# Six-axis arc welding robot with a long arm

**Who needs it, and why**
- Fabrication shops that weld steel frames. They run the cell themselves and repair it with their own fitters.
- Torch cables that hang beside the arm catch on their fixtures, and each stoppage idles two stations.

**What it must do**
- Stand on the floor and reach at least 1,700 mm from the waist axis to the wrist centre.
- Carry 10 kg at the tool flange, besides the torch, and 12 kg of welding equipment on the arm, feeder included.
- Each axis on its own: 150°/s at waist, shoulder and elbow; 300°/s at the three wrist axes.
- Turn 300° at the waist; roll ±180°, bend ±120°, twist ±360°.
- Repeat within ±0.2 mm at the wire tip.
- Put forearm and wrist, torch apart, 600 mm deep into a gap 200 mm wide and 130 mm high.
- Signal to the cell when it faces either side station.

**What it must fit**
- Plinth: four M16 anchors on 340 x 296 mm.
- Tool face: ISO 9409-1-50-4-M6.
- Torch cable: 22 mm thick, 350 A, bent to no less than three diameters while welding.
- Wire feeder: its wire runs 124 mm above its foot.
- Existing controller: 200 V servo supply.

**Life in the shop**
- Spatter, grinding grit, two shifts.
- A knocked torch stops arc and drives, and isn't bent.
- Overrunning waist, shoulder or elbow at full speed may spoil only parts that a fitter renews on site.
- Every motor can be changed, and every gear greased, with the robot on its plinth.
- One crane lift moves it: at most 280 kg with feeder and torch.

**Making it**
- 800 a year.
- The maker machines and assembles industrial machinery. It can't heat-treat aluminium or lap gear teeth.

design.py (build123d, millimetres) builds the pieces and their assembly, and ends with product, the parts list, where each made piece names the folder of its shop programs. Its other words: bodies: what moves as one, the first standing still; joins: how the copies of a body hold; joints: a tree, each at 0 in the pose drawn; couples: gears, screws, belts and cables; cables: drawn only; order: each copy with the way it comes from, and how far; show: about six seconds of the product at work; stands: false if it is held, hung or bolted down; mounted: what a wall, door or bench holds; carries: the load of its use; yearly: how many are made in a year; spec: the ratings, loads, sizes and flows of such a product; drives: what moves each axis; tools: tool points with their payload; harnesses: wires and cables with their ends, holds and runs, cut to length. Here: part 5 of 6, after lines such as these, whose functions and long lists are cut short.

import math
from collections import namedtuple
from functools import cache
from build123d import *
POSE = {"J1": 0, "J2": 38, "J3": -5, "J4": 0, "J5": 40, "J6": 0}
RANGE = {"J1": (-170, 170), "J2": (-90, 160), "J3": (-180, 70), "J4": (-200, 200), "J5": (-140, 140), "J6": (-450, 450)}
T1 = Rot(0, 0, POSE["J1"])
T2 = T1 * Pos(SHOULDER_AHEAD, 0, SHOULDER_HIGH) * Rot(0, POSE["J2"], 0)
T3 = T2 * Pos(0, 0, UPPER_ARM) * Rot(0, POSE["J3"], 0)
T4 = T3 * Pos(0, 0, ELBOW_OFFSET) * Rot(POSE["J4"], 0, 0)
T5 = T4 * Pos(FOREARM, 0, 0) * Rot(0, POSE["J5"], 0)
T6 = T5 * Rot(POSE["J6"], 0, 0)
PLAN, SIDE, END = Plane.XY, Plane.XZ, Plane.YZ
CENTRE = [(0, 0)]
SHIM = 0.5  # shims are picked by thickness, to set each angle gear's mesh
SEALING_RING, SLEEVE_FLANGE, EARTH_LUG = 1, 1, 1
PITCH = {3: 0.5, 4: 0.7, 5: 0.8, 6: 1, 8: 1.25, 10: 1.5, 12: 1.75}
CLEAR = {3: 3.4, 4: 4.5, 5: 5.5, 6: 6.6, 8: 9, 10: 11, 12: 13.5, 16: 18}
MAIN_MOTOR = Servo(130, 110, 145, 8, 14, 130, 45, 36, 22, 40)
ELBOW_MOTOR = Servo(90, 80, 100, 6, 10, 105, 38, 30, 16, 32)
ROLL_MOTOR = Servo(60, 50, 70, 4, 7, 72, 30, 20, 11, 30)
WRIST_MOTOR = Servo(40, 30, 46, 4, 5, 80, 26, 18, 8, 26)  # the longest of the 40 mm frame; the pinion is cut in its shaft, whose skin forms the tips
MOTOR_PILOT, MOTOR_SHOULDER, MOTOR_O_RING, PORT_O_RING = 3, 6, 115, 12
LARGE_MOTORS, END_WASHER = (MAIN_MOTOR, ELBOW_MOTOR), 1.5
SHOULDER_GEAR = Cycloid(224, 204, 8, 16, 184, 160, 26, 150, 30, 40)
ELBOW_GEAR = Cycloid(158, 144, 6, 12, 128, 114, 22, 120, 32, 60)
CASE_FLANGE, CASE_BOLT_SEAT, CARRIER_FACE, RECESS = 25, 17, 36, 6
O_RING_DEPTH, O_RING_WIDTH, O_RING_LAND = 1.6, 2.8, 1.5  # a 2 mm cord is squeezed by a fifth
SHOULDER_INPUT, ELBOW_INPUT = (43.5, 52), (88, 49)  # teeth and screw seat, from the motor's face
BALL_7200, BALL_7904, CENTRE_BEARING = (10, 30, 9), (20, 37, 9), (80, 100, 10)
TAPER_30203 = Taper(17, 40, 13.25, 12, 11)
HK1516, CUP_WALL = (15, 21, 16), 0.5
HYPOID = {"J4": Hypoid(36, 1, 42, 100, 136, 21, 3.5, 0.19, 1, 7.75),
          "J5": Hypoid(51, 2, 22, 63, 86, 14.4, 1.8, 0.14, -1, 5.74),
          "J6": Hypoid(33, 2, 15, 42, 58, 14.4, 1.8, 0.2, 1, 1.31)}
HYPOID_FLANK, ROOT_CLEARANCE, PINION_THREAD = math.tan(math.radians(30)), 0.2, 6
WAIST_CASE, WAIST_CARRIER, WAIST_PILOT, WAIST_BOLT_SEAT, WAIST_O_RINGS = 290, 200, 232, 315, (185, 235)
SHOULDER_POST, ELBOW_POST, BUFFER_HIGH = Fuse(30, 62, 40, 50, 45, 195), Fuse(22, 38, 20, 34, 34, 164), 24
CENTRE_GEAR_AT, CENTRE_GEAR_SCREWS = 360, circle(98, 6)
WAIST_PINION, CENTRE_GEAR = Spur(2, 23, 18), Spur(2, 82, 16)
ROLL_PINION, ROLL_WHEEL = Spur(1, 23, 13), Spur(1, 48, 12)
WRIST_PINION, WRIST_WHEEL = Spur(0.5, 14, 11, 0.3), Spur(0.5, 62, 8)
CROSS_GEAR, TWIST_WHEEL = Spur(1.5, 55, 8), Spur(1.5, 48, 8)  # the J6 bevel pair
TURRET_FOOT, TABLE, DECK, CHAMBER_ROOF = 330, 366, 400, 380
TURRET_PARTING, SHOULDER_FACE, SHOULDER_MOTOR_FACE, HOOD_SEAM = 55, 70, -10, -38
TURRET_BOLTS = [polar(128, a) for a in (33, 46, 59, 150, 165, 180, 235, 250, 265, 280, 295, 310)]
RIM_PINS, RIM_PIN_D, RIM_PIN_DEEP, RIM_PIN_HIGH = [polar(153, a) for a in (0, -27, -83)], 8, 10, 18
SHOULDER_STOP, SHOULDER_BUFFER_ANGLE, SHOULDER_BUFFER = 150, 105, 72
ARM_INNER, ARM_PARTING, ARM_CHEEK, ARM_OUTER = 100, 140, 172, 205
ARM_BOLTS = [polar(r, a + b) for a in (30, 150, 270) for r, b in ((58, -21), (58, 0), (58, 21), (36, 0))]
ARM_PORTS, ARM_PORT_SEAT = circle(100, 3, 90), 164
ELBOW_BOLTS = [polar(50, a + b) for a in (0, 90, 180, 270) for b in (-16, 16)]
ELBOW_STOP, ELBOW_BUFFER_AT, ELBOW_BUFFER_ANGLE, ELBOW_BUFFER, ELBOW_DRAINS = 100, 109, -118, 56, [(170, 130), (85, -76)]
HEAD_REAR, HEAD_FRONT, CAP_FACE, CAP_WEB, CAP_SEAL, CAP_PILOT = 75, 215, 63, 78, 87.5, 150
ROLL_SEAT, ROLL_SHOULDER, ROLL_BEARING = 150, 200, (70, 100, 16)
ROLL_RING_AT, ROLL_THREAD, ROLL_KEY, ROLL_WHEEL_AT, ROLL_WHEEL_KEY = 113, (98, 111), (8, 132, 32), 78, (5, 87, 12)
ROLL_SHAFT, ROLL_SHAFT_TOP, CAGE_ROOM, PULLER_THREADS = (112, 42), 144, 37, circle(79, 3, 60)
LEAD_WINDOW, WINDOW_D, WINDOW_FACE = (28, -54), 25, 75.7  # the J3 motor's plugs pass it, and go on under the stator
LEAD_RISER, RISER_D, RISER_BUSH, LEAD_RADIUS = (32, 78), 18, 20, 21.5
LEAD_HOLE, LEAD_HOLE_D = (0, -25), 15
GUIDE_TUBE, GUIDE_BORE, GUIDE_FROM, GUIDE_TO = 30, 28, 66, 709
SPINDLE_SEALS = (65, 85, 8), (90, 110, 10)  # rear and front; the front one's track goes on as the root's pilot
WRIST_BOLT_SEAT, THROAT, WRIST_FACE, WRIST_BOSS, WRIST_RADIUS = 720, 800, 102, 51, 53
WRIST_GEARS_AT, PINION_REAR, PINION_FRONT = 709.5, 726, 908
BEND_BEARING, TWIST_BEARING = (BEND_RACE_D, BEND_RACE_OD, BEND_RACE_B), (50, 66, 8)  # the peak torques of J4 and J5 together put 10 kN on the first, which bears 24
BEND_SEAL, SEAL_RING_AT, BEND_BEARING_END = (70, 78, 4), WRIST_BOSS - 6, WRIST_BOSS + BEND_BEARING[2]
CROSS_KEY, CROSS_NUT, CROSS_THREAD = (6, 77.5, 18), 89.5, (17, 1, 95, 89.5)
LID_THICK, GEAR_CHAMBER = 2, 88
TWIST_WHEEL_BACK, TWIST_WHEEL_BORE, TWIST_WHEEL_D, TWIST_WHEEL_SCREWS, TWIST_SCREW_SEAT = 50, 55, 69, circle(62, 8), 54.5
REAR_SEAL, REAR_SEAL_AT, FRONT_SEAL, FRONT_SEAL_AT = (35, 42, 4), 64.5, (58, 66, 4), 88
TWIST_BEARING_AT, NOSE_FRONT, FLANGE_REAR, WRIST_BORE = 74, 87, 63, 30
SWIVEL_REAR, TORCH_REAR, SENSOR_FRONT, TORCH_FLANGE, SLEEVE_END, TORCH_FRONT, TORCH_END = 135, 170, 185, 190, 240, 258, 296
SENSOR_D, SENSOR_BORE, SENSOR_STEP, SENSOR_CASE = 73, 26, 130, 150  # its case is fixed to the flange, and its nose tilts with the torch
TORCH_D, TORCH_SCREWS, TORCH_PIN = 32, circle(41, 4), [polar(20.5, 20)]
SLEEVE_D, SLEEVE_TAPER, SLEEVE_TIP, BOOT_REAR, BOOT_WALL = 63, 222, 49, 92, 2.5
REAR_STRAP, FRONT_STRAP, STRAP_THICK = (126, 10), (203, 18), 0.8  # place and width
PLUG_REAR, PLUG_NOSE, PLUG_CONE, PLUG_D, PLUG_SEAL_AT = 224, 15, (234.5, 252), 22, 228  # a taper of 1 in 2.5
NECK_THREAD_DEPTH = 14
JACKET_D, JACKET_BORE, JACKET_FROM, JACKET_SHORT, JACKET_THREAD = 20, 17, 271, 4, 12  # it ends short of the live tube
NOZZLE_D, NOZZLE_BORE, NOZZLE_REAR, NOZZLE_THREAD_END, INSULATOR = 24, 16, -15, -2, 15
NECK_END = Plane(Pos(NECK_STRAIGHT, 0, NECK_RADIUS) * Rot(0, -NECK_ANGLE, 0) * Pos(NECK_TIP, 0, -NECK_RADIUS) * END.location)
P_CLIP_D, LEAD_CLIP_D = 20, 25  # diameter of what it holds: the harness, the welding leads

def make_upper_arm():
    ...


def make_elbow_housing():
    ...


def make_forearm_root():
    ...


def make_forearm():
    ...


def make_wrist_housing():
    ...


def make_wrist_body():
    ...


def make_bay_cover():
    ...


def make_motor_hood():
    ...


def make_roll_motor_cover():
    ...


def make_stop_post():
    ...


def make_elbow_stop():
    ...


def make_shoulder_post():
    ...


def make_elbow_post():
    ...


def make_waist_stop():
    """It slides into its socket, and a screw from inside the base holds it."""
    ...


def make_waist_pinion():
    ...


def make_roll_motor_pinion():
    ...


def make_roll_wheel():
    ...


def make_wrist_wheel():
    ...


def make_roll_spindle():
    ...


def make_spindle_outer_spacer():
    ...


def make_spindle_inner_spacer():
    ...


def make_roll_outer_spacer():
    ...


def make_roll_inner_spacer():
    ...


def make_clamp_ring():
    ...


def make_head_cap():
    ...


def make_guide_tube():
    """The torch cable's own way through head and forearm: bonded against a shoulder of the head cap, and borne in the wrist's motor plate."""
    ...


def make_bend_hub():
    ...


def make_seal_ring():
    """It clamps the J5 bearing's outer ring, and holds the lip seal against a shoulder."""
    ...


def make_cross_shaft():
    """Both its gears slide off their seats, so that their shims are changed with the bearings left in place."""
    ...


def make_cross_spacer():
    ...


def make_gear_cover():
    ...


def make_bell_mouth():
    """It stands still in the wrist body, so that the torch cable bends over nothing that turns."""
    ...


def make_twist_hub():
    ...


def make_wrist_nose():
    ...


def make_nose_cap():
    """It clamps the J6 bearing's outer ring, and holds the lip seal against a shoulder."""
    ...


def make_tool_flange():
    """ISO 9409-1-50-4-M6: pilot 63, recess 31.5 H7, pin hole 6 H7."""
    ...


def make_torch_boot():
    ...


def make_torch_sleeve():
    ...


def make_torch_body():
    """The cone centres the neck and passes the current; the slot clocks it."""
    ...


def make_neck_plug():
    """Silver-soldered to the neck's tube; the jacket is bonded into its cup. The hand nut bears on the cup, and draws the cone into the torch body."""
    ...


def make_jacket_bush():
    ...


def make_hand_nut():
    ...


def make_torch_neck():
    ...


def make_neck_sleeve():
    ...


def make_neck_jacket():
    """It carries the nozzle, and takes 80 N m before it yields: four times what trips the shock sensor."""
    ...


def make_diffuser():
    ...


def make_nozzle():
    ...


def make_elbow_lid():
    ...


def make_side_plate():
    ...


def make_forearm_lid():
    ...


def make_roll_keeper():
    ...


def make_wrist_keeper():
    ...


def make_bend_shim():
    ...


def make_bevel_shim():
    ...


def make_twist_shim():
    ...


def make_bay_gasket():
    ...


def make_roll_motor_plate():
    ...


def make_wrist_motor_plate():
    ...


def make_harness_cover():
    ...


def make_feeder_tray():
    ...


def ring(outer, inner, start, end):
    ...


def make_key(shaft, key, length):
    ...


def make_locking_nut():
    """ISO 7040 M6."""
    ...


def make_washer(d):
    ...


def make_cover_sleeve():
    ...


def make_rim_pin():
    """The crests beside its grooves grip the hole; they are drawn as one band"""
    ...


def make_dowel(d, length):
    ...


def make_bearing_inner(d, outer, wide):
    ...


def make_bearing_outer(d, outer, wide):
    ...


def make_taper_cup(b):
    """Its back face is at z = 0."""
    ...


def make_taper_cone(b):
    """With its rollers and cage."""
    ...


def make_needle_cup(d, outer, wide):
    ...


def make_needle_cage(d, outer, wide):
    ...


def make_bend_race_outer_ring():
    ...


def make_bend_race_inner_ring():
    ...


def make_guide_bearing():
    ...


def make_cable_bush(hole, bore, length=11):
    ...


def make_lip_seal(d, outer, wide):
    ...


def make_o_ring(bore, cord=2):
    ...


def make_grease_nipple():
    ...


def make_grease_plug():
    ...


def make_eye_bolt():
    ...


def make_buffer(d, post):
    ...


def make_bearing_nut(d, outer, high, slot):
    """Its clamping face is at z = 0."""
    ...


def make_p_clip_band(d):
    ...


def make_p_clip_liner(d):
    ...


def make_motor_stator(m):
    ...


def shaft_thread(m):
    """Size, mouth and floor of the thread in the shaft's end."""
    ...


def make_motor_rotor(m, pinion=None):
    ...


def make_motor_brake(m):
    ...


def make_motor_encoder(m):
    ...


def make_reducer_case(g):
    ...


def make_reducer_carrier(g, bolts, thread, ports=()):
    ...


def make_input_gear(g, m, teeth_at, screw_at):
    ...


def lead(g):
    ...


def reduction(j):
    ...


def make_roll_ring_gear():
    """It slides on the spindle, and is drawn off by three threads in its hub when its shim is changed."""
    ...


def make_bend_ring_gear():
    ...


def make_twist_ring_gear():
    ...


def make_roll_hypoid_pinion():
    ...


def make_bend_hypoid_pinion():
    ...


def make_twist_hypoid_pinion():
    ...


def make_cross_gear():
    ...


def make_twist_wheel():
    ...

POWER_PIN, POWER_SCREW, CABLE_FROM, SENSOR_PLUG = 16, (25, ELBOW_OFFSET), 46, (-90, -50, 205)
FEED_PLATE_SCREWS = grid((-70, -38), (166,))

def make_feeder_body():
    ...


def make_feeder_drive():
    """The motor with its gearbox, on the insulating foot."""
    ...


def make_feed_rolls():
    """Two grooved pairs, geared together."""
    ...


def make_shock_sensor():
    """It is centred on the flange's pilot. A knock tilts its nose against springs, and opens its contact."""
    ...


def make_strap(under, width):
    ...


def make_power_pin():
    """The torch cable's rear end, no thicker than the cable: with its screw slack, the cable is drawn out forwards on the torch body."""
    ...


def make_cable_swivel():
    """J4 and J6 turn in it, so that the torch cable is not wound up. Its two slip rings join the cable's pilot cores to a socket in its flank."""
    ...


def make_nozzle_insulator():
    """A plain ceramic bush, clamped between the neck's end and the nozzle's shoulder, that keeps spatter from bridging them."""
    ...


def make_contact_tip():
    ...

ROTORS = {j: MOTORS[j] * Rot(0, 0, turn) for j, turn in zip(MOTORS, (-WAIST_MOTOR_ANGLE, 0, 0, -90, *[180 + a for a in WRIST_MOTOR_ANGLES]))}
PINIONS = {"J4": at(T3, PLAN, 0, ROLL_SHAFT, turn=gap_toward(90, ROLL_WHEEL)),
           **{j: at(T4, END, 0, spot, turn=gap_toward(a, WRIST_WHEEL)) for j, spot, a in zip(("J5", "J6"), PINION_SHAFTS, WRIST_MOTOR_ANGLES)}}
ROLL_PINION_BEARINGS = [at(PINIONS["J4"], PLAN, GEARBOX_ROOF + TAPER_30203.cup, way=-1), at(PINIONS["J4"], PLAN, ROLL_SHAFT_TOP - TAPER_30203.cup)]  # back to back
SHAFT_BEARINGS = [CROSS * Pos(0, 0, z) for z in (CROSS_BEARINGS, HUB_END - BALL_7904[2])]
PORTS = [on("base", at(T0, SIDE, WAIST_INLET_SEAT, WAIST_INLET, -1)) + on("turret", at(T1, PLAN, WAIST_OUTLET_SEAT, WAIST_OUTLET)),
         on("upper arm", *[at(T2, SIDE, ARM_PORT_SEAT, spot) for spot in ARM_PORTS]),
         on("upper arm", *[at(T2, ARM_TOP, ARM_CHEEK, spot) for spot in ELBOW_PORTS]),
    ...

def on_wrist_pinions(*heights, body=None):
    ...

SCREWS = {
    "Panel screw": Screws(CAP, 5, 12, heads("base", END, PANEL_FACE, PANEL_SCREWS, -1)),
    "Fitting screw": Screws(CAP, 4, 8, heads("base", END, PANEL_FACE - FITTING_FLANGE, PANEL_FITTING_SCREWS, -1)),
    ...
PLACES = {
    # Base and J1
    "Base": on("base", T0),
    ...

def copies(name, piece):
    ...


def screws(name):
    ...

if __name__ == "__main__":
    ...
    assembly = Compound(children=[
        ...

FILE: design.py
        *copies("Main motor rotor", make_motor_rotor(MAIN_MOTOR)),  # Main motor rotor
        *copies("Main motor brake", make_motor_brake(MAIN_MOTOR)),  # Main motor brake
        *copies("Main motor encoder", make_motor_encoder(MAIN_MOTOR)),  # Main motor encoder
        *copies("Motor O-ring", make_o_ring(MOTOR_O_RING)),  # Motor O-ring
        *copies("Main motor key", make_key(MAIN_MOTOR.shaft, 6, 25)),  # Main motor key
        *copies("Waist pinion", make_waist_pinion()),  # Waist pinion
        *copies("Pinion washer", ring(28, CLEAR[6], 0, 3)),  # Pinion washer
        *copies("Shoulder case", make_reducer_case(SHOULDER_GEAR)),  # Shoulder case
        *copies("Shoulder carrier", make_reducer_carrier(SHOULDER_GEAR, ARM_BOLTS, 10, ARM_PORTS)),  # Shoulder carrier
        *copies("Shoulder input gear", make_input_gear(SHOULDER_GEAR, MAIN_MOTOR, *SHOULDER_INPUT)),  # Shoulder input gear
        *copies("Shoulder case O-ring", make_o_ring(SHOULDER_GEAR.pilot + 2)),  # Shoulder case O-ring
        *copies("Shoulder carrier O-ring", make_o_ring(SHOULDER_GEAR.seal)),  # Shoulder carrier O-ring
        *copies("Port O-ring", make_o_ring(PORT_O_RING)),  # Port O-ring
        *copies("Motor hood", make_motor_hood()),  # Motor hood
        *copies("Hood sleeve", make_cover_sleeve()),  # Hood sleeve
        *copies("Eye bolt", make_eye_bolt()),  # Eye bolt
        *copies("Rim pin", make_rim_pin()),  # Rim pin
        *copies("Upper arm", make_upper_arm()),  # Upper arm
        *copies("Arm washer", make_washer(10)),  # Arm washer
        *copies("Harness cover", make_harness_cover()),  # Harness cover
        *copies("Elbow case", make_reducer_case(ELBOW_GEAR)),  # Elbow case
        *copies("Elbow carrier", make_reducer_carrier(ELBOW_GEAR, ELBOW_BOLTS, 8)),  # Elbow carrier
        *copies("Elbow input gear", make_input_gear(ELBOW_GEAR, ELBOW_MOTOR, *ELBOW_INPUT)),  # Elbow input gear
        *copies("Elbow case O-ring", make_o_ring(ELBOW_GEAR.pilot + 2)),  # Elbow case O-ring
        *copies("Elbow carrier O-ring", make_o_ring(ELBOW_GEAR.seal)),  # Elbow carrier O-ring
        *copies("Elbow washer", make_washer(8)),  # Elbow washer
        *copies("Elbow motor O-ring", make_o_ring(ELBOW_MOTOR.pilot - 4)),  # Elbow motor O-ring
        *copies("Elbow motor stator", make_motor_stator(ELBOW_MOTOR)),  # Elbow motor stator
        *copies("Elbow motor rotor", make_motor_rotor(ELBOW_MOTOR)),  # Elbow motor rotor
        *copies("Elbow motor brake", make_motor_brake(ELBOW_MOTOR)),  # Elbow motor brake
        *copies("Elbow motor encoder", make_motor_encoder(ELBOW_MOTOR)),  # Elbow motor encoder
        *copies("Elbow motor key", make_key(ELBOW_MOTOR.shaft, 5, 20)),  # Elbow motor key
        *copies("Elbow housing", make_elbow_housing()),  # Elbow housing
        *copies("Elbow lid", make_elbow_lid()),  # Elbow lid
        *copies("Roll motor cover", make_roll_motor_cover()),  # Roll motor cover
        *copies("Roll cover sleeve", make_cover_sleeve()),  # Roll cover sleeve
        *copies("Roll motor plate", make_roll_motor_plate()),  # Roll motor plate
        *copies("Roll plate dowel", make_dowel(4, 14)),  # Roll plate dowel
        *copies("Roll motor stator", make_motor_stator(ROLL_MOTOR)),  # Roll motor stator
        *copies("Roll motor rotor", make_motor_rotor(ROLL_MOTOR)),  # Roll motor rotor
        *copies("Roll motor brake", make_motor_brake(ROLL_MOTOR)),  # Roll motor brake
        *copies("Roll motor encoder", make_motor_encoder(ROLL_MOTOR)),  # Roll motor encoder
        *copies("Roll motor pinion", make_roll_motor_pinion()),  # Roll motor pinion
        *copies("Roll motor key", make_key(ROLL_MOTOR.shaft, 4, 18)),  # Roll motor key
        *copies("Roll pinion washer", ring(16, CLEAR[4], 0, END_WASHER)),  # Roll pinion washer
        *copies("Roll wheel", make_roll_wheel()),  # Roll wheel
        *copies("Roll hypoid pinion", make_roll_hypoid_pinion()),  # Roll hypoid pinion
        *copies("Roll wheel key", make_key(TAPER_30203.d, 5, 12)),  # Roll wheel key
        *copies("Roll pinion nut", make_bearing_nut(15, 25, 5, 4)),  # Roll pinion nut
        *copies("Roll shim", ring(24, 17.1, 0, SHIM)),  # Roll shim
        *copies("Roll keeper", make_roll_keeper()),  # Roll keeper
        *copies("Roll pinion bearing outer", make_taper_cup(TAPER_30203)),  # Roll pinion bearing outer
        *copies("Roll pinion bearing inner", make_taper_cone(TAPER_30203)),  # Roll pinion bearing inner
        *copies("Roll outer spacer", make_roll_outer_spacer()),  # Roll outer spacer
        *copies("Roll inner spacer", make_roll_inner_spacer()),  # Roll inner spacer
        *copies("Roll spindle", make_roll_spindle()),  # Roll spindle
        *copies("Spindle bearing outer", make_bearing_outer(*ROLL_BEARING)),  # Spindle bearing outer
        *copies("Spindle bearing inner", make_bearing_inner(*ROLL_BEARING)),  # Spindle bearing inner
        *copies("Spindle outer spacer", make_spindle_outer_spacer()),  # Spindle outer spacer
        *copies("Spindle inner spacer", make_spindle_inner_spacer()),  # Spindle inner spacer
        *copies("Clamp ring", make_clamp_ring()),  # Clamp ring
        *copies("Roll ring gear", make_roll_ring_gear()),  # Roll ring gear
        *copies("Roll ring shim", ring(90, 70.1, 0, SHIM)),  # Roll ring shim
        *copies("Spindle key", make_key(ROLL_BEARING[0], 8, 32)),  # Spindle key
        *copies("Spindle locknut", make_bearing_nut(70, 92, 14, 8)),  # Spindle locknut
        *copies("Front spindle seal", make_lip_seal(*SPINDLE_SEALS[1])),  # Front spindle seal
        *copies("Rear spindle seal", make_lip_seal(*SPINDLE_SEALS[0])),  # Rear spindle seal
        *copies("Head cap", make_head_cap()),  # Head cap
        *copies("Head cap O-ring", make_o_ring(CAP_PILOT - 2 - O_RING_DEPTH)),  # Head cap O-ring
        *copies("Guide tube", make_guide_tube()),  # Guide tube
        *copies("Window bush", make_cable_bush(WINDOW_D, 11.5)),  # Window bush
        *copies("Riser bush", make_cable_bush(RISER_D, 9, RISER_BUSH)),  # Riser bush
        *copies("Guide bush", make_cable_bush(GUIDE_BORE, 26)),  # Guide bush
        *copies("Lead bush", make_cable_bush(LEAD_HOLE_D, 10)),  # Lead bush
        *copies("Forearm root", make_forearm_root()),  # Forearm root
        *copies("Forearm", make_forearm()),  # Forearm
        *copies("Bay cover", make_bay_cover()),  # Bay cover
        *copies("Bay gasket", make_bay_gasket()),  # Bay gasket
        *copies("Forearm lid", make_forearm_lid()),  # Forearm lid
        *copies("Wrist motor plate", make_wrist_motor_plate()),  # Wrist motor plate
        *copies("Guide bearing", make_guide_bearing()),  # Guide bearing
        *copies("Wrist dowel", make_dowel(5, 20)),  # Wrist dowel
        *copies("Wrist housing", make_wrist_housing()),  # Wrist housing
        *copies("Side plate", make_side_plate()),  # Side plate
        *copies("Gear cover O-ring", make_o_ring(GEAR_CHAMBER - 2 - O_RING_DEPTH)),  # Gear cover O-ring
        *copies("Gear cover", make_gear_cover()),  # Gear cover
        *copies("Wrist motor stator", make_motor_stator(WRIST_MOTOR)),  # Wrist motor stator
        *copies("Wrist motor rotor", make_motor_rotor(WRIST_MOTOR, WRIST_PINION)),  # Wrist motor rotor
        *copies("Wrist motor brake", make_motor_brake(WRIST_MOTOR)),  # Wrist motor brake
        *copies("Wrist motor encoder", make_motor_encoder(WRIST_MOTOR)),  # Wrist motor encoder
        *copies("Wrist wheel", make_wrist_wheel()),  # Wrist wheel
        *copies("Bend hypoid pinion", make_bend_hypoid_pinion()),  # Bend hypoid pinion
        *copies("Twist hypoid pinion", make_twist_hypoid_pinion()),  # Twist hypoid pinion
        *copies("Wrist wheel key", make_key(10, 3, 12)),  # Wrist wheel key
        *copies("Wrist pinion nut", make_bearing_nut(8, 16, 5.3, 3)),  # Wrist pinion nut
        *copies("Wrist pinion bearing outer", make_bearing_outer(*BALL_7200)),  # Wrist pinion bearing outer
        *copies("Wrist pinion bearing inner", make_bearing_inner(*BALL_7200)),  # Wrist pinion bearing inner
        *copies("Pinion needle cup", make_needle_cup(*HK1516)),  # Pinion needle cup
        *copies("Pinion needle cage", make_needle_cage(*HK1516)),  # Pinion needle cage
        *copies("Wrist shim", ring(16, 10.1, 0, SHIM)),  # Wrist shim
        *copies("Wrist keeper", make_wrist_keeper()),  # Wrist keeper
        *copies("Bend bearing outer", make_bend_race_outer_ring()),  # Bend bearing outer
        *copies("Bend bearing inner", make_bend_race_inner_ring()),  # Bend bearing inner
        *copies("Seal ring", make_seal_ring()),  # Seal ring
        *copies("Bend seal", make_lip_seal(*BEND_SEAL)),  # Bend seal
        *copies("Bend hub", make_bend_hub()),  # Bend hub
        *copies("Bend shim", make_bend_shim()),  # Bend shim
        *copies("Bend ring gear", make_bend_ring_gear()),  # Bend ring gear
        *copies("Wrist body", make_wrist_body()),  # Wrist body
        *copies("Twist ring gear", make_twist_ring_gear()),  # Twist ring gear
        *copies("Cross shaft", make_cross_shaft()),  # Cross shaft
        *copies("Cross shaft key", make_key(BALL_7904[0], 6, 18)),  # Cross shaft key
        *copies("Cross shaft nut", make_bearing_nut(17, 28, 5, 4)),  # Cross shaft nut
        *copies("Cross shim", ring(28, 20.1, 0, SHIM)),  # Cross shim
        *copies("Bevel shim", make_bevel_shim()),  # Bevel shim
        *copies("Cross spacer", make_cross_spacer()),  # Cross spacer
        *copies("Shaft bearing outer", make_bearing_outer(*BALL_7904)),  # Shaft bearing outer
        *copies("Shaft bearing inner", make_bearing_inner(*BALL_7904)),  # Shaft bearing inner
        *copies("Cross gear", make_cross_gear()),  # Cross gear
        *copies("Twist wheel", make_twist_wheel()),  # Twist wheel
        *copies("Twist shim", make_twist_shim()),  # Twist shim
        *copies("Twist hub", make_twist_hub()),  # Twist hub
        *copies("Twist bearing outer", make_bearing_outer(*TWIST_BEARING)),  # Twist bearing outer
        *copies("Twist bearing inner", make_bearing_inner(*TWIST_BEARING)),  # Twist bearing inner
        *copies("Wrist nose", make_wrist_nose()),  # Wrist nose
        *copies("Nose cap", make_nose_cap()),  # Nose cap
        *copies("Bell mouth", make_bell_mouth()),  # Bell mouth
        *copies("Rear twist seal", make_lip_seal(*REAR_SEAL)),  # Rear twist seal
        *copies("Front twist seal", make_lip_seal(*FRONT_SEAL)),  # Front twist seal
        *copies("Tool flange", make_tool_flange()),  # Tool flange
        *copies("Stop post", make_stop_post()),  # Stop post
        *copies("Elbow stop", make_elbow_stop()),  # Elbow stop
        *copies("Waist stop", make_waist_stop()),  # Waist stop
        *copies("Shoulder post", make_shoulder_post()),  # Shoulder post
        *copies("Elbow post", make_elbow_post()),  # Elbow post
        *copies("Shoulder buffer", make_buffer(SHOULDER_BUFFER, SHOULDER_POST)),  # Shoulder buffer
        *copies("Elbow buffer", make_buffer(ELBOW_BUFFER, ELBOW_POST)),  # Elbow buffer
        *copies("Grease nipple", make_grease_nipple()),  # Grease nipple
        *copies("Sealing ring", ring(14, 10.2, 0, SEALING_RING)),  # Sealing ring
        *copies("Grease plug", make_grease_plug()),  # Grease plug
        *copies("P-clip band", make_p_clip_band(P_CLIP_D)),  # P-clip band
        *copies("P-clip liner", make_p_clip_liner(P_CLIP_D)),  # P-clip liner
        *copies("Lead clip band", make_p_clip_band(LEAD_CLIP_D)),  # Lead clip band
        *copies("Lead clip liner", make_p_clip_liner(LEAD_CLIP_D)),  # Lead clip liner
        *copies("Feeder tray", make_feeder_tray()),  # Feeder tray
        *copies("Feeder drive", make_feeder_drive()),  # Feeder drive
        *copies("Feeder body", make_feeder_body()),  # Feeder body
        *copies("Feed rolls", make_feed_rolls()),  # Feed rolls
        *copies("Feeder nut", make_locking_nut()),  # Feeder nut
        *copies("Power pin", make_power_pin()),  # Power pin
        *copies("Tool dowel", make_dowel(6, 12)),  # Tool dowel
        *copies("Shock sensor", make_shock_sensor()),  # Shock sensor
        *copies("Cable swivel", make_cable_swivel()),  # Cable swivel
        *copies("Torch body", make_torch_body()),  # Torch body
        *copies("Torch dowel", make_dowel(3, 10)),  # Torch dowel
        *copies("Torch sleeve", make_torch_sleeve()),  # Torch sleeve
        *copies("Torch boot", make_torch_boot()),  # Torch boot
        *copies("Rear strap", make_strap(SENSOR_D, REAR_STRAP[1])),  # Rear strap
        *copies("Front strap", make_strap(SLEEVE_D, FRONT_STRAP[1])),  # Front strap
        *copies("Hand nut", make_hand_nut()),  # Hand nut
        *copies("Neck plug", make_neck_plug()),  # Neck plug
        *copies("Neck pin", make_dowel(3, 6)),  # Neck pin
        *copies("Neck O-ring", make_o_ring(PLUG_NOSE - 2 - O_RING_DEPTH)),  # Neck O-ring
        *copies("Torch neck", make_torch_neck()),  # Torch neck
        *copies("Neck sleeve", make_neck_sleeve()),  # Neck sleeve
        *copies("Jacket bush", make_jacket_bush()),  # Jacket bush
        *copies("Neck jacket", make_neck_jacket()),  # Neck jacket
        *copies("Diffuser", make_diffuser()),  # Diffuser
        *copies("Nozzle insulator", make_nozzle_insulator()),  # Nozzle insulator
        *copies("Contact tip", make_contact_tip()),  # Contact tip
        *copies("Nozzle", make_nozzle()),  # Nozzle
        *screws("Panel screw"),  # Panel screw
        *screws("Fitting screw"),  # Fitting screw
        *screws("Earth screw"),  # Earth screw
        *screws("Bracket screw"),  # Bracket screw
        *screws("Switch screw"),  # Switch screw
        *screws("Waist bolt"),  # Waist bolt
        *screws("Waist stop screw"),  # Waist stop screw
        *screws("Centre gear screw"),  # Centre gear screw
        *screws("Turret bolt"),  # Turret bolt
        *screws("Main motor bolt"),  # Main motor bolt
        *screws("Waist pinion screw"),  # Waist pinion screw
        *screws("Shoulder gear screw"),  # Shoulder gear screw
        *screws("Shoulder case bolt"),  # Shoulder case bolt
        *screws("Hood screw"),  # Hood screw
        *screws("Arm bolt"),  # Arm bolt
        *screws("Post screw"),  # Post screw
        *screws("Harness cover screw"),  # Harness cover screw
        *screws("Elbow case bolt"),  # Elbow case bolt
        *screws("Elbow bolt"),  # Elbow bolt
        *screws("Elbow motor bolt"),  # Elbow motor bolt
        *screws("Elbow gear screw"),  # Elbow gear screw
        *screws("Lid screw"),  # Lid screw
        *screws("Roll keeper screw"),  # Roll keeper screw
        *screws("Roll pinion screw"),  # Roll pinion screw
        *screws("Roll motor screw"),  # Roll motor screw
        *screws("Roll plate screw"),  # Roll plate screw
        *screws("Roll cover screw"),  # Roll cover screw
        *screws("Clamp ring screw"),  # Clamp ring screw
        *screws("Head cap screw"),  # Head cap screw
        *screws("Spindle bolt"),  # Spindle bolt
        *screws("Root bolt"),  # Root bolt
        *screws("Bay cover screw"),  # Bay cover screw
        *screws("Forearm lid screw"),  # Forearm lid screw
        *screws("Wrist bolt"),  # Wrist bolt
        *screws("Side bolt"),  # Side bolt
        *screws("Wrist motor screw"),  # Wrist motor screw
        *screws("Wrist keeper screw"),  # Wrist keeper screw
        *screws("Side plate screw"),  # Side plate screw
        *screws("Gear cover screw"),  # Gear cover screw
        *screws("Seal ring screw"),  # Seal ring screw
        *screws("Hub screw"),  # Hub screw
        *screws("Foot screw"),  # Foot screw
        *screws("Cross gear screw"),  # Cross gear screw
        *screws("Twist wheel screw"),  # Twist wheel screw
        *screws("Nose screw"),  # Nose screw
        *screws("Flange screw"),  # Flange screw
        *screws("Clip screw"),  # Clip screw
        *screws("Blanking screw"),  # Blanking screw

        *screws("Tray bolt"),  # Tray bolt
        *screws("Feeder bolt"),  # Feeder bolt
        *screws("Feed plate screw"),  # Feed plate screw
        *screws("Tool bolt"),  # Tool bolt
        *screws("Torch screw"),  # Torch screw
        *screws("Power pin screw"),  # Power pin screw
    ])


# ======== Bill of materials
YELLOW, YELLOW_PLASTIC, BLACK, RED = "#ecc916 paint", "#ecc916 plastic", "black paint", "#c8281e plastic"
STEEL, BLACKENED, ALUMINIUM = "steel", "blackened steel", "aluminium"
# The six aluminium links come from the foundry in temper T6, before any machining: solution-treated at 540 C, quenched in hot water and aged at 155 C.
A356, A6061, A5052 = "aluminium A356", "aluminium 6061-T6", "aluminium 5052-H32"
C45, GEAR_STEEL, SHAFT_STEEL, SHEET_STEEL, STAINLESS = "steel C45", "case-hardening steel 16MnCr5", "alloy steel 42CrMo4", "steel DC01", "stainless steel 304"
MAIN_SERVO = "AC servo motor 130 mm, 200 V, 2.5 kW, 8.3 N m, 4000 rpm at most, with shaft seal, brake and absolute encoder"
ELBOW_SERVO = "AC servo motor 90 mm, 200 V, 1.2 kW, 3.6 N m, 4000 rpm at most, with shaft seal, brake and absolute encoder"
ROLL_SERVO = "AC servo motor 60 mm, 200 V, 450 W, 1.3 N m, 4500 rpm at most, with shaft seal, brake and absolute encoder"
WRIST_SERVO = (f"AC servo motor 40 mm, 200 V, 150 W, 0.48 N m, 6700 rpm at most (ratings of Mitsubishi HK-KT1M3W), with case-hardened pinion shaft of module {WRIST_PINION.module}, "
               f"{WRIST_PINION.teeth} teeth, shift {WRIST_PINION.shift}, shaft seal, brake and absolute encoder")
WAIST_REDUCER = "hollow cycloidal reducer, 36.75 to 1, 980 N m, with main bearings and input hub"
SHOULDER_REDUCER = "cycloidal reducer, 141 to 1, 1080 N m, with main bearings and input gear"
ELBOW_REDUCER = "cycloidal reducer, 126 to 1, 412 N m, with main bearings and input gear"
ROLL_SET, BEND_SET, TWIST_SET = (f"hypoid reducer set, ring and pinion, hardened and lapped, {reduction(j):g} to 1" for j in ("J4", "J5", "J6"))
CROSS_BEVEL, TWIST_BEVEL = (f"bevel gear, module {g.module}, {g.teeth} teeth, case-hardened, lapped with its mate" for g in (CROSS_GEAR, TWIST_WHEEL))
POWER_CONNECTOR = "heavy-duty connector, size 16 B, modular, 8 crimp contacts of 40 A for 1.5 to 6 mm2 and 28 of 16 A for 0.14 to 4 mm2, with bulkhead housing and hood"
SIGNAL_CONNECTOR = "heavy-duty connector, size 10 B, 42 crimp contacts, with bulkhead housing and hood"
BATTERY_HOLDER = "battery box for 4 C cells, 6 V, with lid and 0.5 A fuse"
ZONE_SWITCH = "inductive proximity sensor 40 x 40 x 112, flush mountable, 15 mm range, with M12 socket"
COVER_SLEEVE = "flanged steel compression limiter for M6, 9 x 3"
P_CLIP, LEAD_CLIP = (f"cushioned loop clamp {d} mm with long legs, for M6" for d in (P_CLIP_D, LEAD_CLIP_D))
FEEDER = "four-roll wire feeder, 42 V, with encoder, gas valve and insulating foot"


def male(d, pitch, start, end):
    return {"male": True, "d": d, "pitch": pitch, "from": [0, 0, start], "to": [0, 0, end]}


def female(d, start, end, spots=CENTRE, pitch=None):
    return [{"male": False, "d": d, "pitch": pitch or PITCH[d], "from": [*spot, start], "to": [*spot, end]} for spot in spots]


def across(d, start, end, spots):
    """Tapped holes that stand on the SIDE plane."""
    return [{**thread, **{key: list(SIDE.from_local_coords(Vector(thread[key]))) for key in ("from", "to")}} for thread in female(d, start, end, spots)]


def made(folder, material, finish, *threads):
    return {"folder": folder, "material": material, "finish": finish, **({"threads": threads} if threads else {})}


def bought(name, finish, grams, *threads, material=STEEL):
    """A unit of several materials is listed by its main one"""
    return {"bought": name, "finish": finish, "material": "plastic" if "plastic" in finish else material, "grams": grams, **({"threads": threads} if threads else {})}


def rubber(name, grams):
    return {"bought": name, "finish": "black rubber", "material": "rubber", "grams": grams}


NECK_THREAD, NOZZLE_THREAD = ({"male": outside, "d": d, "pitch": 1, "from": list(NECK_END.offset(-start).origin), "to": list(NECK_END.offset(-start - length).origin)}
                              for outside, d, start, length in ((False, 10, 0, NECK_THREAD_DEPTH), (True, JACKET_D, JACKET_SHORT, JACKET_THREAD)))
PIECES = {
    "Base": made("base", "cast iron", "dark grey paint"),
    "Guard tube": made("guard_tube", C45, STEEL),
    "Connector panel": made("connector_panel", SHEET_STEEL, "dark grey paint"),
    "Power housing": bought(POWER_CONNECTOR, "grey paint", 150, material=ALUMINIUM),
    "Power insert": bought(POWER_CONNECTOR, "grey plastic", 190),
    "Power hood": bought(POWER_CONNECTOR, "dark grey paint", 330, material=ALUMINIUM),
    "Signal housing": bought(SIGNAL_CONNECTOR, "grey paint", 120, material=ALUMINIUM),
    "Signal insert": bought(SIGNAL_CONNECTOR, "grey plastic", 80),
    "Signal hood": bought(SIGNAL_CONNECTOR, "dark grey paint", 260, material=ALUMINIUM),
    "Battery box": bought(BATTERY_HOLDER, "black plastic", 70),
    "Battery lid": bought(BATTERY_HOLDER, "black plastic", 25),
    "Cell": bought("alkaline cell LR14, 1.5 V", "zinc steel", 66),
    "Waist carrier": bought(WAIST_REDUCER, STEEL, 10500),
    "Waist case": bought(WAIST_REDUCER, BLACKENED, 9000, *female(10, TURRET_FOOT, TURRET_FOOT - 22, TURRET_BOLTS)),
    "Waist input": bought(WAIST_REDUCER, STEEL, 1000, *female(5, CENTRE_GEAR_AT, 350, CENTRE_GEAR_SCREWS)),
    "Centre gear": made("centre_gear", GEAR_STEEL, STEEL),
    "Centre bearing outer": bought("thin section bearing 80 x 100 x 10, radial, clearance C3, 15 kN", STEEL, 94),
    "Centre bearing inner": bought("thin section bearing 80 x 100 x 10, radial, clearance C3, 15 kN", STEEL, 56),
    "Waist seal": rubber("rotary shaft seal 70 x 90 x 7, NBR", 35),
    "Base O-ring": {"bought": f"ORING {WAIST_O_RINGS[0]}x2"},
    "Turret O-ring": {"bought": f"ORING {WAIST_O_RINGS[1]}x2"},
    "Switch bracket": made("switch_bracket", "mild steel S235", BLACK),
    "Zone switch": bought(ZONE_SWITCH, "#9a9ea3 plastic", 240),
    "Switch guard": made("switch_guard", SHEET_STEEL, BLACK),
    "Turret": made("turret", "ductile iron", YELLOW),
    "Main motor stator": bought(MAIN_SERVO, BLACK, 5600),
    "Main motor rotor": bought(MAIN_SERVO, STEEL, 2400, *female(*shaft_thread(MAIN_MOTOR))),
    "Main motor brake": bought(MAIN_SERVO, BLACK, 1600),
    "Main motor encoder": bought(MAIN_SERVO, RED, 400),
    "Motor O-ring": {"bought": f"ORING {MOTOR_O_RING}x2"},
    "Main motor key": bought("parallel key DIN 6885 A 6 x 6 x 25", STEEL, 6.6),
    "Waist pinion": made("waist_pinion", GEAR_STEEL, STEEL),
    "Pinion washer": bought("shaft end washer 6.6 x 28 x 3", STEEL, 14),
    "Shoulder case": bought(SHOULDER_REDUCER, BLACKENED, 5200),
    "Shoulder carrier": bought(SHOULDER_REDUCER, STEEL, 8400, *female(10, CARRIER_FACE, CARRIER_FACE - 20, ARM_BOLTS)),
    "Shoulder input gear": bought(SHOULDER_REDUCER, STEEL, 190),
    "Shoulder case O-ring": {"bought": f"ORING {SHOULDER_GEAR.pilot + 2}x2"},
    "Shoulder carrier O-ring": {"bought": f"ORING {SHOULDER_GEAR.seal}x2"},
    "Port O-ring": {"bought": f"ORING {PORT_O_RING}x2"},
    "Motor hood": made("motor_hood", "ABS", YELLOW_PLASTIC),
    "Hood sleeve": bought(COVER_SLEEVE, BLACKENED, 1.6),
    "Eye bolt": bought("eye bolt DIN580 M12, 340 kg, steel C15E, zinc-plated", "zinc steel", 163, male(12, 1.75, 0, -20.5)),
    "Rim pin": bought(f"grooved pin ISO 8745 {RIM_PIN_D} x {RIM_PIN_DEEP + RIM_PIN_HIGH}", STEEL, 11),
    "Upper arm": made("upper_arm", A356, YELLOW),
    "Arm washer": {"bought": "ISO7089 M10", "finish": BLACKENED},
    "Harness cover": made("harness_cover", SHEET_STEEL, YELLOW),
    "Elbow case": bought(ELBOW_REDUCER, BLACKENED, 2000),
    "Elbow carrier": bought(ELBOW_REDUCER, STEEL, 4100, *female(8, CARRIER_FACE, CARRIER_FACE - 20, ELBOW_BOLTS)),
    "Elbow input gear": bought(ELBOW_REDUCER, STEEL, 200),
    "Elbow case O-ring": {"bought": f"ORING {ELBOW_GEAR.pilot + 2}x2"},
    "Elbow carrier O-ring": {"bought": f"ORING {ELBOW_GEAR.seal}x2"},
    "Elbow washer": bought("hardened washer ISO 7092, 8.4 x 15 x 1.6", BLACKENED, 1.5),
    "Elbow motor O-ring": {"bought": f"ORING {ELBOW_MOTOR.pilot - 4}x2"},
    "Elbow motor stator": bought(ELBOW_SERVO, BLACK, 2400),
    "Elbow motor rotor": bought(ELBOW_SERVO, STEEL, 950, *female(*shaft_thread(ELBOW_MOTOR))),
    "Elbow motor brake": bought(ELBOW_SERVO, BLACK, 750),
    "Elbow motor encoder": bought(ELBOW_SERVO, RED, 250),
    "Elbow motor key": bought("parallel key DIN 6885 A 5 x 5 x 20", STEEL, 3.6),
    "Elbow housing": made("elbow_housing", A356, YELLOW),
    "Elbow lid": made("elbow_lid", A5052, YELLOW),
    "Roll motor cover": made("roll_motor_cover", "ABS", YELLOW_PLASTIC),
    "Roll cover sleeve": bought(COVER_SLEEVE, BLACKENED, 1.6),
    "Roll motor plate": made("roll_motor_plate", A6061, ALUMINIUM),
    "Roll plate dowel": {"bought": "ISO2338 4x14"},
    "Roll motor stator": bought(ROLL_SERVO, BLACK, 950),
    "Roll motor rotor": bought(ROLL_SERVO, STEEL, 300, *female(*shaft_thread(ROLL_MOTOR))),
    "Roll motor brake": bought(ROLL_SERVO, BLACK, 350),
    "Roll motor encoder": bought(ROLL_SERVO, RED, 100),
    "Roll motor pinion": made("roll_motor_pinion", GEAR_STEEL, STEEL),
    "Roll motor key": bought("parallel key DIN 6885 A 4 x 4 x 18", STEEL, 2.1),
    "Roll pinion washer": bought("shaft end washer 4.5 x 16 x 1.5", STEEL, 2.2),
    "Roll wheel": made("roll_wheel", GEAR_STEEL, STEEL),
    "Roll hypoid pinion": bought(ROLL_SET, STEEL, 210, male(15, 1, ROLL_WHEEL_AT - PINION_THREAD, ROLL_WHEEL_AT + 2)),
    "Roll wheel key": bought("parallel key DIN 6885 A 5 x 5 x 12", STEEL, 2.1),
    "Roll pinion nut": bought("self-locking bearing nut M15 x 1, 25 x 5", STEEL, 10, *female(15, 0, -5, pitch=1)),
    "Roll shim": bought("shim ring 17 x 24 x 0.5, steel, DIN 988", STEEL, 0.9),
    "Roll keeper": made("roll_keeper", "mild steel S235", STEEL),
    "Roll pinion bearing outer": bought("taper roller bearing 30203, 17 x 40 x 13.25, 19 kN", STEEL, 25),
    "Roll pinion bearing inner": bought("taper roller bearing 30203, 17 x 40 x 13.25, 19 kN", STEEL, 50),
    "Roll outer spacer": made("roll_outer_spacer", C45, STEEL),
    "Roll inner spacer": made("roll_inner_spacer", C45, STEEL),
    "Roll spindle": made("roll_spindle", SHAFT_STEEL, STEEL, male(70, 2, *ROLL_THREAD)),
    "Spindle bearing outer": bought("angular contact ball bearing 7914, 70 x 100 x 16", STEEL, 212),
    "Spindle bearing inner": bought("angular contact ball bearing 7914, 70 x 100 x 16", STEEL, 128),
    "Spindle outer spacer": made("spindle_outer_spacer", C45, STEEL),
    "Spindle inner spacer": made("spindle_inner_spacer", C45, STEEL),
    "Clamp ring": made("clamp_ring", C45, STEEL),
    "Roll ring gear": bought(ROLL_SET, STEEL, 1360, *female(5, ROLL_RING_AT, ROLL_RING_AT + 12, PULLER_THREADS)),
    "Roll ring shim": bought("shim ring 70 x 90 x 0.5, steel, DIN 988", STEEL, 9.8),
    "Spindle key": bought("parallel key DIN 6885 A 8 x 7 x 32", STEEL, 13.3),
    "Spindle locknut": bought("bearing nut with locking insert KMK 14, M70 x 2", STEEL, 280, *female(70, 0, -14, pitch=2)),
    "Front spindle seal": rubber("rotary shaft seal 90 x 110 x 10, NBR", 68),
    "Rear spindle seal": rubber("rotary shaft seal 65 x 85 x 8, NBR", 40),
    "Head cap": made("head_cap", A6061, BLACK),
    "Head cap O-ring": {"bought": f"ORING {CAP_PILOT - 4}x2"},
    "Guide tube": made("guide_tube", STAINLESS, "stainless steel"),
    "Window bush": rubber("split ribbed cable bush for a 25 mm hole, bore 11.5", 6),
    "Riser bush": rubber("split ribbed cable bush for an 18 mm hole, bore 9, 20 long", 5),
    "Guide bush": rubber("ribbed cable bush for a 30 x 1 tube, bore 26", 2),
    "Lead bush": rubber("split ribbed cable bush for a 15 mm hole, bore 10", 1.5),
    "Forearm root": made("forearm_root", A356, YELLOW),
    "Forearm": made("forearm", A356, YELLOW),
    "Bay cover": made("bay_cover", A356, YELLOW),
    "Bay gasket": made("bay_gasket", "rubber NBR", "black rubber"),
    "Forearm lid": made("forearm_lid", A5052, YELLOW),
    "Wrist motor plate": made("wrist_motor_plate", A6061, YELLOW),
    "Guide bearing": bought("dry-running plastic plain bearing for an unground 30 mm tube, 34 x 16, flange 42", "grey plastic", 6),
    "Wrist dowel": {"bought": "ISO2338 5x20"},
    "Wrist housing": made("wrist_housing", A356, YELLOW),
    "Side plate": made("side_plate", A5052, YELLOW),
    "Gear cover O-ring": {"bought": f"ORING {GEAR_CHAMBER - 4}x2"},
    "Gear cover": made("gear_cover", A6061, YELLOW),
    "Wrist motor stator": bought(WRIST_SERVO, BLACK, 500),
    "Wrist motor rotor": bought(WRIST_SERVO, STEEL, 170),
    "Wrist motor brake": bought(WRIST_SERVO, BLACK, 150),
    "Wrist motor encoder": bought(WRIST_SERVO, RED, 50),
    "Wrist wheel": made("wrist_wheel", GEAR_STEEL, STEEL),
    "Bend hypoid pinion": bought(BEND_SET, STEEL, 280, male(8, 0.75, WRIST_GEARS_AT - PINION_THREAD, WRIST_GEARS_AT + 2)),
    "Twist hypoid pinion": bought(TWIST_SET, STEEL, 295, male(8, 0.75, WRIST_GEARS_AT - PINION_THREAD, WRIST_GEARS_AT + 2)),
    "Wrist wheel key": bought("parallel key DIN 6885 A 3 x 3 x 12", STEEL, 0.8),
    "Wrist pinion nut": bought("self-locking bearing nut M8 x 0.75, 16 x 5.3", STEEL, 4, *female(8, 0, -5.3, pitch=0.75)),
    "Wrist pinion bearing outer": bought("sealed angular contact ball bearing 7200 B, 10 x 30 x 9, matched back to back", STEEL, 20),
    "Wrist pinion bearing inner": bought("sealed angular contact ball bearing 7200 B, 10 x 30 x 9, matched back to back", STEEL, 10),
    "Pinion needle cup": bought("sealed drawn cup needle bearing HK1516-2RS, 15 x 21 x 16", STEEL, 6),
    "Pinion needle cage": bought("sealed drawn cup needle bearing HK1516-2RS, 15 x 21 x 16", STEEL, 9),
    "Wrist shim": bought("shim ring 10 x 16 x 0.5, steel, DIN 988", STEEL, 0.5),
    "Wrist keeper": made("wrist_keeper", "mild steel S235", STEEL),
    "Bend bearing outer": bought("crossed roller bearing 60 x 90 x 13, split outer ring, 24.3 kN", STEEL, 173),
    "Bend bearing inner": bought("crossed roller bearing 60 x 90 x 13, split outer ring, 24.3 kN", STEEL, 127),
    "Seal ring": made("seal_ring", A6061, ALUMINIUM),
    "Bend seal": rubber("rotary shaft seal 70 x 78 x 4, NBR", 5),
    "Bend hub": made("bend_hub", SHAFT_STEEL, STEEL),
    "Bend shim": made("bend_shim", STAINLESS, "stainless steel"),
    "Bend ring gear": bought(BEND_SET, STEEL, 150),
    "Wrist body": made("wrist_body", A356, YELLOW),
    "Twist ring gear": bought(TWIST_SET, STEEL, 135),
    "Cross shaft": made("cross_shaft", SHAFT_STEEL, STEEL, male(*CROSS_THREAD)),
    "Cross shaft key": bought("parallel key DIN 6885 A 6 x 6 x 18", STEEL, 4.7),
    "Cross shaft nut": bought("self-locking bearing nut M17 x 1, 28 x 5", STEEL, 13, *female(17, 0, -5, pitch=1)),
    "Cross shim": bought("shim ring 20 x 28 x 0.5, steel, DIN 988", STEEL, 1.2),
    "Bevel shim": made("bevel_shim", STAINLESS, "stainless steel"),
    "Cross spacer": made("cross_spacer", C45, STEEL),
    "Shaft bearing outer": bought("sealed angular contact ball bearing 7904, 20 x 37 x 9", STEEL, 23),
    "Shaft bearing inner": bought("sealed angular contact ball bearing 7904, 20 x 37 x 9", STEEL, 13),
    "Cross gear": bought(CROSS_BEVEL, STEEL, 205),
    "Twist wheel": bought(TWIST_BEVEL, STEEL, 135, *female(3, TWIST_WHEEL_BACK, TWIST_WHEEL_BACK - 7, TWIST_WHEEL_SCREWS)),
    "Twist shim": made("twist_shim", STAINLESS, "stainless steel"),
    "Twist hub": made("twist_hub", SHAFT_STEEL, STEEL),
    "Twist bearing outer": bought("slim crossed roller bearing 50 x 66 x 8", STEEL, 50),
    "Twist bearing inner": bought("slim crossed roller bearing 50 x 66 x 8", STEEL, 30),
    "Wrist nose": made("wrist_nose", C45, BLACKENED),
    "Nose cap": made("nose_cap", C45, BLACKENED),
    "Bell mouth": made("bell_mouth", A6061, ALUMINIUM),
    "Rear twist seal": rubber("rotary shaft seal 35 x 42 x 4, NBR", 3),
    "Front twist seal": rubber("rotary shaft seal 58 x 66 x 4, NBR", 5),
    "Tool flange": made("tool_flange", C45, BLACKENED),
    "Stop post": made("stop_post", SHAFT_STEEL, YELLOW),
    "Elbow stop": made("elbow_stop", SHAFT_STEEL, BLACKENED),
    "Waist stop": made("waist_stop", "mild steel S235", BLACKENED),
    "Shoulder post": made("shoulder_post", "mild steel S235", BLACKENED),
    "Elbow post": made("elbow_post", "mild steel S235", BLACKENED),
    "Shoulder buffer": rubber("urethane buffer ring, 95 Shore A, for a 30 mm post, 72 x 24", 97),
    "Elbow buffer": rubber("urethane buffer ring, 95 Shore A, for a 22 mm post, 56 x 24", 60),
    "Grease nipple": bought("grease nipple DIN 71412 A, M10 x 1", "zinc steel", 7, male(10, 1, 0, -5.5)),
    "Sealing ring": bought("flat sealing ring DIN 7603 10 x 14 x 1, copper, for M10", "copper", 0.6, material="copper"),
    "Grease plug": bought("screw plug DIN 908 M10 x 1", BLACKENED, 7, male(10, 1, 0, -8)),
    "P-clip band": {"bought": P_CLIP, "material": "zinc steel", "finish": BLACKENED, "grams": 13.1},
    "P-clip liner": {**rubber(P_CLIP, 2.8), "flexible": True},
    "Lead clip band": {"bought": LEAD_CLIP, "material": "zinc steel", "finish": BLACKENED, "grams": 15.4},
    "Lead clip liner": {**rubber(LEAD_CLIP, 3.4), "flexible": True},
    "Feeder tray": made("feeder_tray", "mild steel S235", BLACK),
    "Feeder drive": bought(FEEDER, BLACK, 2350, *across(5, -30, -40, FEED_PLATE_SCREWS)),
    "Feeder body": bought(FEEDER, "#4a4544 paint", 1800, *across(6, 18, POWER_PIN / 2, [POWER_SCREW]), material=ALUMINIUM),
    "Feed rolls": bought(FEEDER, STEEL, 480),
    "Feeder nut": {"bought": "ISO7040 M6"},
    "Power pin": bought("power pin 16 mm of the torch cable, 350 A, with the lead of its two pilot cores", "brass", 80, material="brass"),
    "Tool dowel": {"bought": "ISO2338 6x12"},
    "Shock sensor": bought("hollow breakaway torch mount, 20 N m, 10 degrees, with break contact 24 V, lead and insulated nose, ISO 9409-1-50-4-M6", BLACK, 650,
                           *female(4, SENSOR_FRONT, SENSOR_FRONT - 10, TORCH_SCREWS), material=ALUMINIUM),
    "Cable swivel": bought("insulated rotary torch cable connector, 350 A, with two slip rings for the pilot cores, M16 x 1.5", "brass", 130, male(16, 1.5, TORCH_REAR + 16, TORCH_REAR), material="brass"),
    "Torch body": made("torch_body", "brass C360", "brass", male(30, 1.5, SLEEVE_END + 14, SLEEVE_END), *female(16, TORCH_REAR, TORCH_REAR + 19, pitch=1.5)),
    "Torch dowel": {"bought": "ISO2338 3x10"},
    "Torch sleeve": made("torch_sleeve", "acetal (POM)", "black plastic"),
    "Torch boot": made("torch_boot", "silicone", "#2c2c3a plastic"),
    "Rear strap": bought("stainless band clip 78 x 10", "stainless steel", 16),
    "Front strap": bought("stainless band clip 68 x 18", "stainless steel", 24),
    "Hand nut": made("hand_nut", "phenolic laminate", "#b5b0b0 plastic", *female(30, SLEEVE_END, TORCH_FRONT, pitch=1.5)),
    "Neck plug": made("neck_plug", "brass C360", "brass"),
    "Neck pin": {"bought": "ISO2338 3x6"},
    "Neck O-ring": {"bought": f"ORING {PLUG_NOSE - 4}x2"},
    "Torch neck": made("torch_neck", "copper", "nickel", NECK_THREAD),
    "Neck sleeve": bought("glass and mica insulating sleeving 16 x 0.5, 500 C", "#7d7876 paint", 10, material="fabric"),
    "Jacket bush": made("jacket_bush", "phenolic laminate", "#4a2c1c plastic"),
    "Neck jacket": made("neck_jacket", STAINLESS, "stainless steel", NOZZLE_THREAD),
    "Diffuser": made("diffuser", "brass C360", "brass", male(10, 1, -12, -2), *female(6, 34, 23)),
    "Nozzle insulator": bought("ceramic insulating bush for a welding torch, steatite, 18.7 x 13.2 x 15, 1000 C", "white paint", 5.6, material="ceramic"),
    "Contact tip": bought("contact tip M6 for 1.2 mm wire", "copper", 16, male(6, 1, 34, 26), material="copper"),
    "Nozzle": made("nozzle", "copper", "copper", *female(JACKET_D, NOZZLE_REAR, NOZZLE_THREAD_END, pitch=1)),
    **{name: {"bought": f"{s.standard} M{s.d}x{s.length}", "finish": BLACKENED} for name, s in SCREWS.items()},
}


# ======== Motion
def point(frame, *xyz):
    return list((frame * Pos(*xyz)).position)


def heading(frame, *xyz):
    return list((frame * Pos(*xyz)).position - frame.position)


def named(*pieces):
    """The copies of these pieces; a name with its number stands for that copy alone."""
    return [name for p in pieces for name in ([f"{p}-{k + 1}" for k in range(len(PLACES[p]))] if p in PLACES else [p])]


COPIES = {name: place for piece in PLACES for name, place in zip(named(piece), PLACES[piece])}
BODIES = {body: [name for name in COPIES if COPIES[name][0] == body] for body, _ in COPIES.values()}


def hinge(name, fixed, moving, frame, axis=(0, 0, 1)):
    limits = {"range": [end - POSE[name] for end in RANGE[name]]} if name in RANGE else {}
    return {"name": name, "type": "hinge", "on": fixed, "moves": moving, "at": point(frame, 0, 0, 0), "axis": heading(frame, *axis), **limits}


JOINTS = [hinge("J1", "base", "turret", T1 * Pos(0, 0, 300)),
          hinge("J2", "turret", "upper arm", T2 * Pos(0, -SHOULDER_FACE, 0), (0, 1, 0)),
          hinge("J3", "upper arm", "elbow", T3 * Pos(0, -ARM_INNER, 0), (0, 1, 0)),
          hinge("J4", "elbow", "forearm", T4 * Pos(ROLL_SEAT, 0, 0), (1, 0, 0)),
          hinge("J5", "forearm", "wrist", T5 * Pos(0, -WRIST_BOSS, 0), (0, 1, 0)),
          hinge("J6", "wrist", "flange", T6 * Pos(TWIST_BEARING_AT, 0, 0), (1, 0, 0)),
          hinge("centre gear", "turret", "centre gear", T1 * Pos(0, 0, CHAMBER_ROOF)),
          *[hinge(f"{j} rotor", body, f"{j} rotor", ROTORS[j]) for j, body in zip(ROTORS, ("turret", "turret", "elbow", "elbow", "forearm", "forearm"))],
          hinge("J4 pinion", "elbow", "J4 pinion", ROLL_PINION_BEARINGS[1]),
          *[hinge(body, "forearm", body, place) for body, place in on_wrist_pinions(PINION_REAR)],
          hinge("cross shaft", "wrist", "cross shaft", SHAFT_BEARINGS[0])]


def geared(follower, driver, ratio, *between, **more):
    return {"follows": follower, "drive": driver, "ratio": ratio, "between": between, **more}


COUPLES = [geared("centre gear", "J1", -36.75, "Waist input-1", "Waist carrier-1", unit=True),
           geared("J1 rotor", "centre gear", CENTRE_GEAR.teeth / WAIST_PINION.teeth, "Waist pinion-1", "Centre gear-1"),
           geared("J2 rotor", "J2", -141, "Shoulder input gear-1", "Shoulder carrier-1", unit=True),
           geared("J3 rotor", "J3", -126, "Elbow input gear-1", "Elbow carrier-1", unit=True),
           geared("J4 pinion", "J4", -reduction("J4"), "Roll hypoid pinion-1", "Roll ring gear-1", unit=True),
           geared("J4 rotor", "J4 pinion", -ROLL_WHEEL.teeth / ROLL_PINION.teeth, "Roll motor pinion-1", "Roll wheel-1"),
           geared("J5 pinion", "J5", -reduction("J5"), "Bend hypoid pinion-1", "Bend ring gear-1", unit=True),
           geared("J5 rotor", "J5 pinion", -WRIST_WHEEL.teeth / WRIST_PINION.teeth, "Wrist motor rotor-1", "Wrist wheel-1"),
           geared("cross shaft", "J6", -TWIST_WHEEL.teeth / CROSS_GEAR.teeth, "Cross gear-1", "Twist wheel-1"),
           geared("J6 pinion", "cross shaft", -reduction("J6"), "Twist hypoid pinion-1", "Twist ring gear-1", unit=True),
           geared("J6 rotor", "J6 pinion", -WRIST_WHEEL.teeth / WRIST_PINION.teeth, "Wrist motor rotor-2", "Wrist wheel-2")]


def drive(joint, motor, number, rated, peak, speed, **more):
    return {"joint": joint, "by": [f"{motor} stator-{number}", f"{motor} rotor-{number}"], "rated": rated, "peak": peak, "speed": speed, "brake": True, **more}


# Rated torque is the motor's, times the ratio and the efficiency. Peak torque is the amplifier's limit, set to what the gearing bears.
DRIVES = [drive("J1", "Main motor", 1, 870, 1500, 165),  # 8.3 x 131 x 0.8
          drive("J2", "Main motor", 2, 990, 2400, 165),  # 8.3 x 141 x 0.85
          drive("J3", "Elbow motor", 1, 380, 900, 175),  # 3.6 x 126 x 0.85
          drive("J4", "Roll motor", 1, 55, 160, 350),  # 1.3 x 75.1 x 0.57
          drive("J5", "Wrist motor", 1, 29, 68, 340),
          drive("J6", "Wrist motor", 2, 16, 24, 520, **{"with": "J5"})]

PRESSED = [("Guard tube", "Base-1"), ("Centre bearing outer", "Turret-1"), ("Centre bearing inner", "Waist input-1"), ("Waist seal", "Turret-1"),
           ("Shoulder buffer", "Shoulder post-1"), ("Elbow buffer", "Elbow post-1"),
           ("Stop post", "Turret-1"), ("Rim pin", "Turret-1"), ("Elbow stop", "Elbow housing-1"),
           ("Roll plate dowel", "Elbow housing-1"), ("Roll pinion bearing outer", "Elbow housing-1"), ("Roll pinion bearing inner", "Roll hypoid pinion-1"),
           ("Spindle bearing outer", "Elbow housing-1"), ("Spindle bearing inner", "Roll spindle-1"), ("Front spindle seal", "Elbow housing-1"),
           ("Rear spindle seal", "Head cap-1"), ("Lead bush", "Head cap-1"), ("Guide bearing", "Wrist motor plate-1"), ("Guide bush", "Guide tube-1"),
           ("Window bush", "Elbow housing-1"), ("Riser bush", "Elbow housing-1"),
           ("Wrist dowel", "Wrist housing-1"), ("Wrist pinion bearing outer", "Wrist housing-1"), ("Pinion needle cup", "Wrist housing-1"),
           *zip(named("Wrist pinion bearing inner"), 2 * ["Bend hypoid pinion-1"] + 2 * ["Twist hypoid pinion-1"]),
           ("Bend seal", "Seal ring-1"), ("Shaft bearing outer", "Bend hub-1"), ("Shaft bearing inner", "Cross shaft-1"),
           ("Bell mouth", "Wrist body-1"), ("Rear twist seal", "Bell mouth-1"), ("Front twist seal", "Nose cap-1"),
           ("Tool dowel", "Tool flange-1"), ("Torch dowel", "Torch body-1"), ("Neck pin", "Neck plug-1")]
JOINS = [*[[name, seat_in, "press"] for piece, seat_in in PRESSED for name in named(piece)],
         *[[strap, "Torch boot-1", "clamp"] for strap in named("Rear strap", "Front strap")], *[["Torch boot-1", under, "clamp"] for under in named("Shock sensor", "Torch sleeve")],
         ["Guide tube-1", "Head cap-1", "glue"], ["Neck plug-1", "Torch neck-1", "solder"], *[["Jacket bush-1", piece, "glue"] for piece in named("Neck plug", "Neck jacket")],
         ["Battery lid-1", "Battery box-1", "snap"]]


# ======== Order of assembly
UP, DOWN, AHEAD, BEHIND, LEFT, RIGHT = (0, 0, 1), (0, 0, -1), (1, 0, 0), (-1, 0, 0), (0, 1, 0), (0, -1, 0)


def first(*pieces):
    return {"put": named(*pieces)}


def put(frame, way, travel, *pieces):
    return {"put": named(*pieces), "from": heading(frame, *way), "travel": travel}


def each(frame, way, travel, *pieces):
    """One after the other from the same side; a bearing's two rings go in together."""
    return [put(frame, way, travel, *([p] if isinstance(p, str) else p)) for p in pieces]


def axially(*pieces, travel=80):
    """Screws, plugs and posts go in along their own axis."""
    return put(COPIES[named(*pieces)[0]][1], UP, travel, *pieces)


def keyed(name):
    return put(COPIES[name][1], AHEAD, 8, name)


def aside(name, *steps):
    return {"group": name, "steps": steps}


def rings(bearing, k=1):
    return f"{bearing} outer-{k}", f"{bearing} inner-{k}"


def needles(k):
    return f"Pinion needle cup-{k}", f"Pinion needle cage-{k}"


def greased(chamber):
    """The nipple and the plugs of this gear chamber, counted from J1's."""
    before = sum(len(ports) - 1 for ports in PORTS[:chamber - 1])
    return [axially(f"Grease nipple-{chamber}"), *[axially(f"{piece}-{before + k}") for k in range(1, len(PORTS[chamber - 1])) for piece in ("Sealing ring", "Grease plug")]]


def meshed(j, group, travel):
    """A hypoid pinion is screwed into its ring gear's teeth."""
    return {**put(PINIONS[j], DOWN, travel, group), "lead": lead(HYPOID[j]), "at": point(PINIONS[j], 0, 0, 0)}


def servo(motor, k=1):
    return [f"{motor} {part}-{k}" for part in ("stator", "rotor", "brake", "encoder")]


def clip_parts(k):
    return named("P-clip band", "Lead clip band")[k - 1], named("P-clip liner", "Lead clip liner")[k - 1]
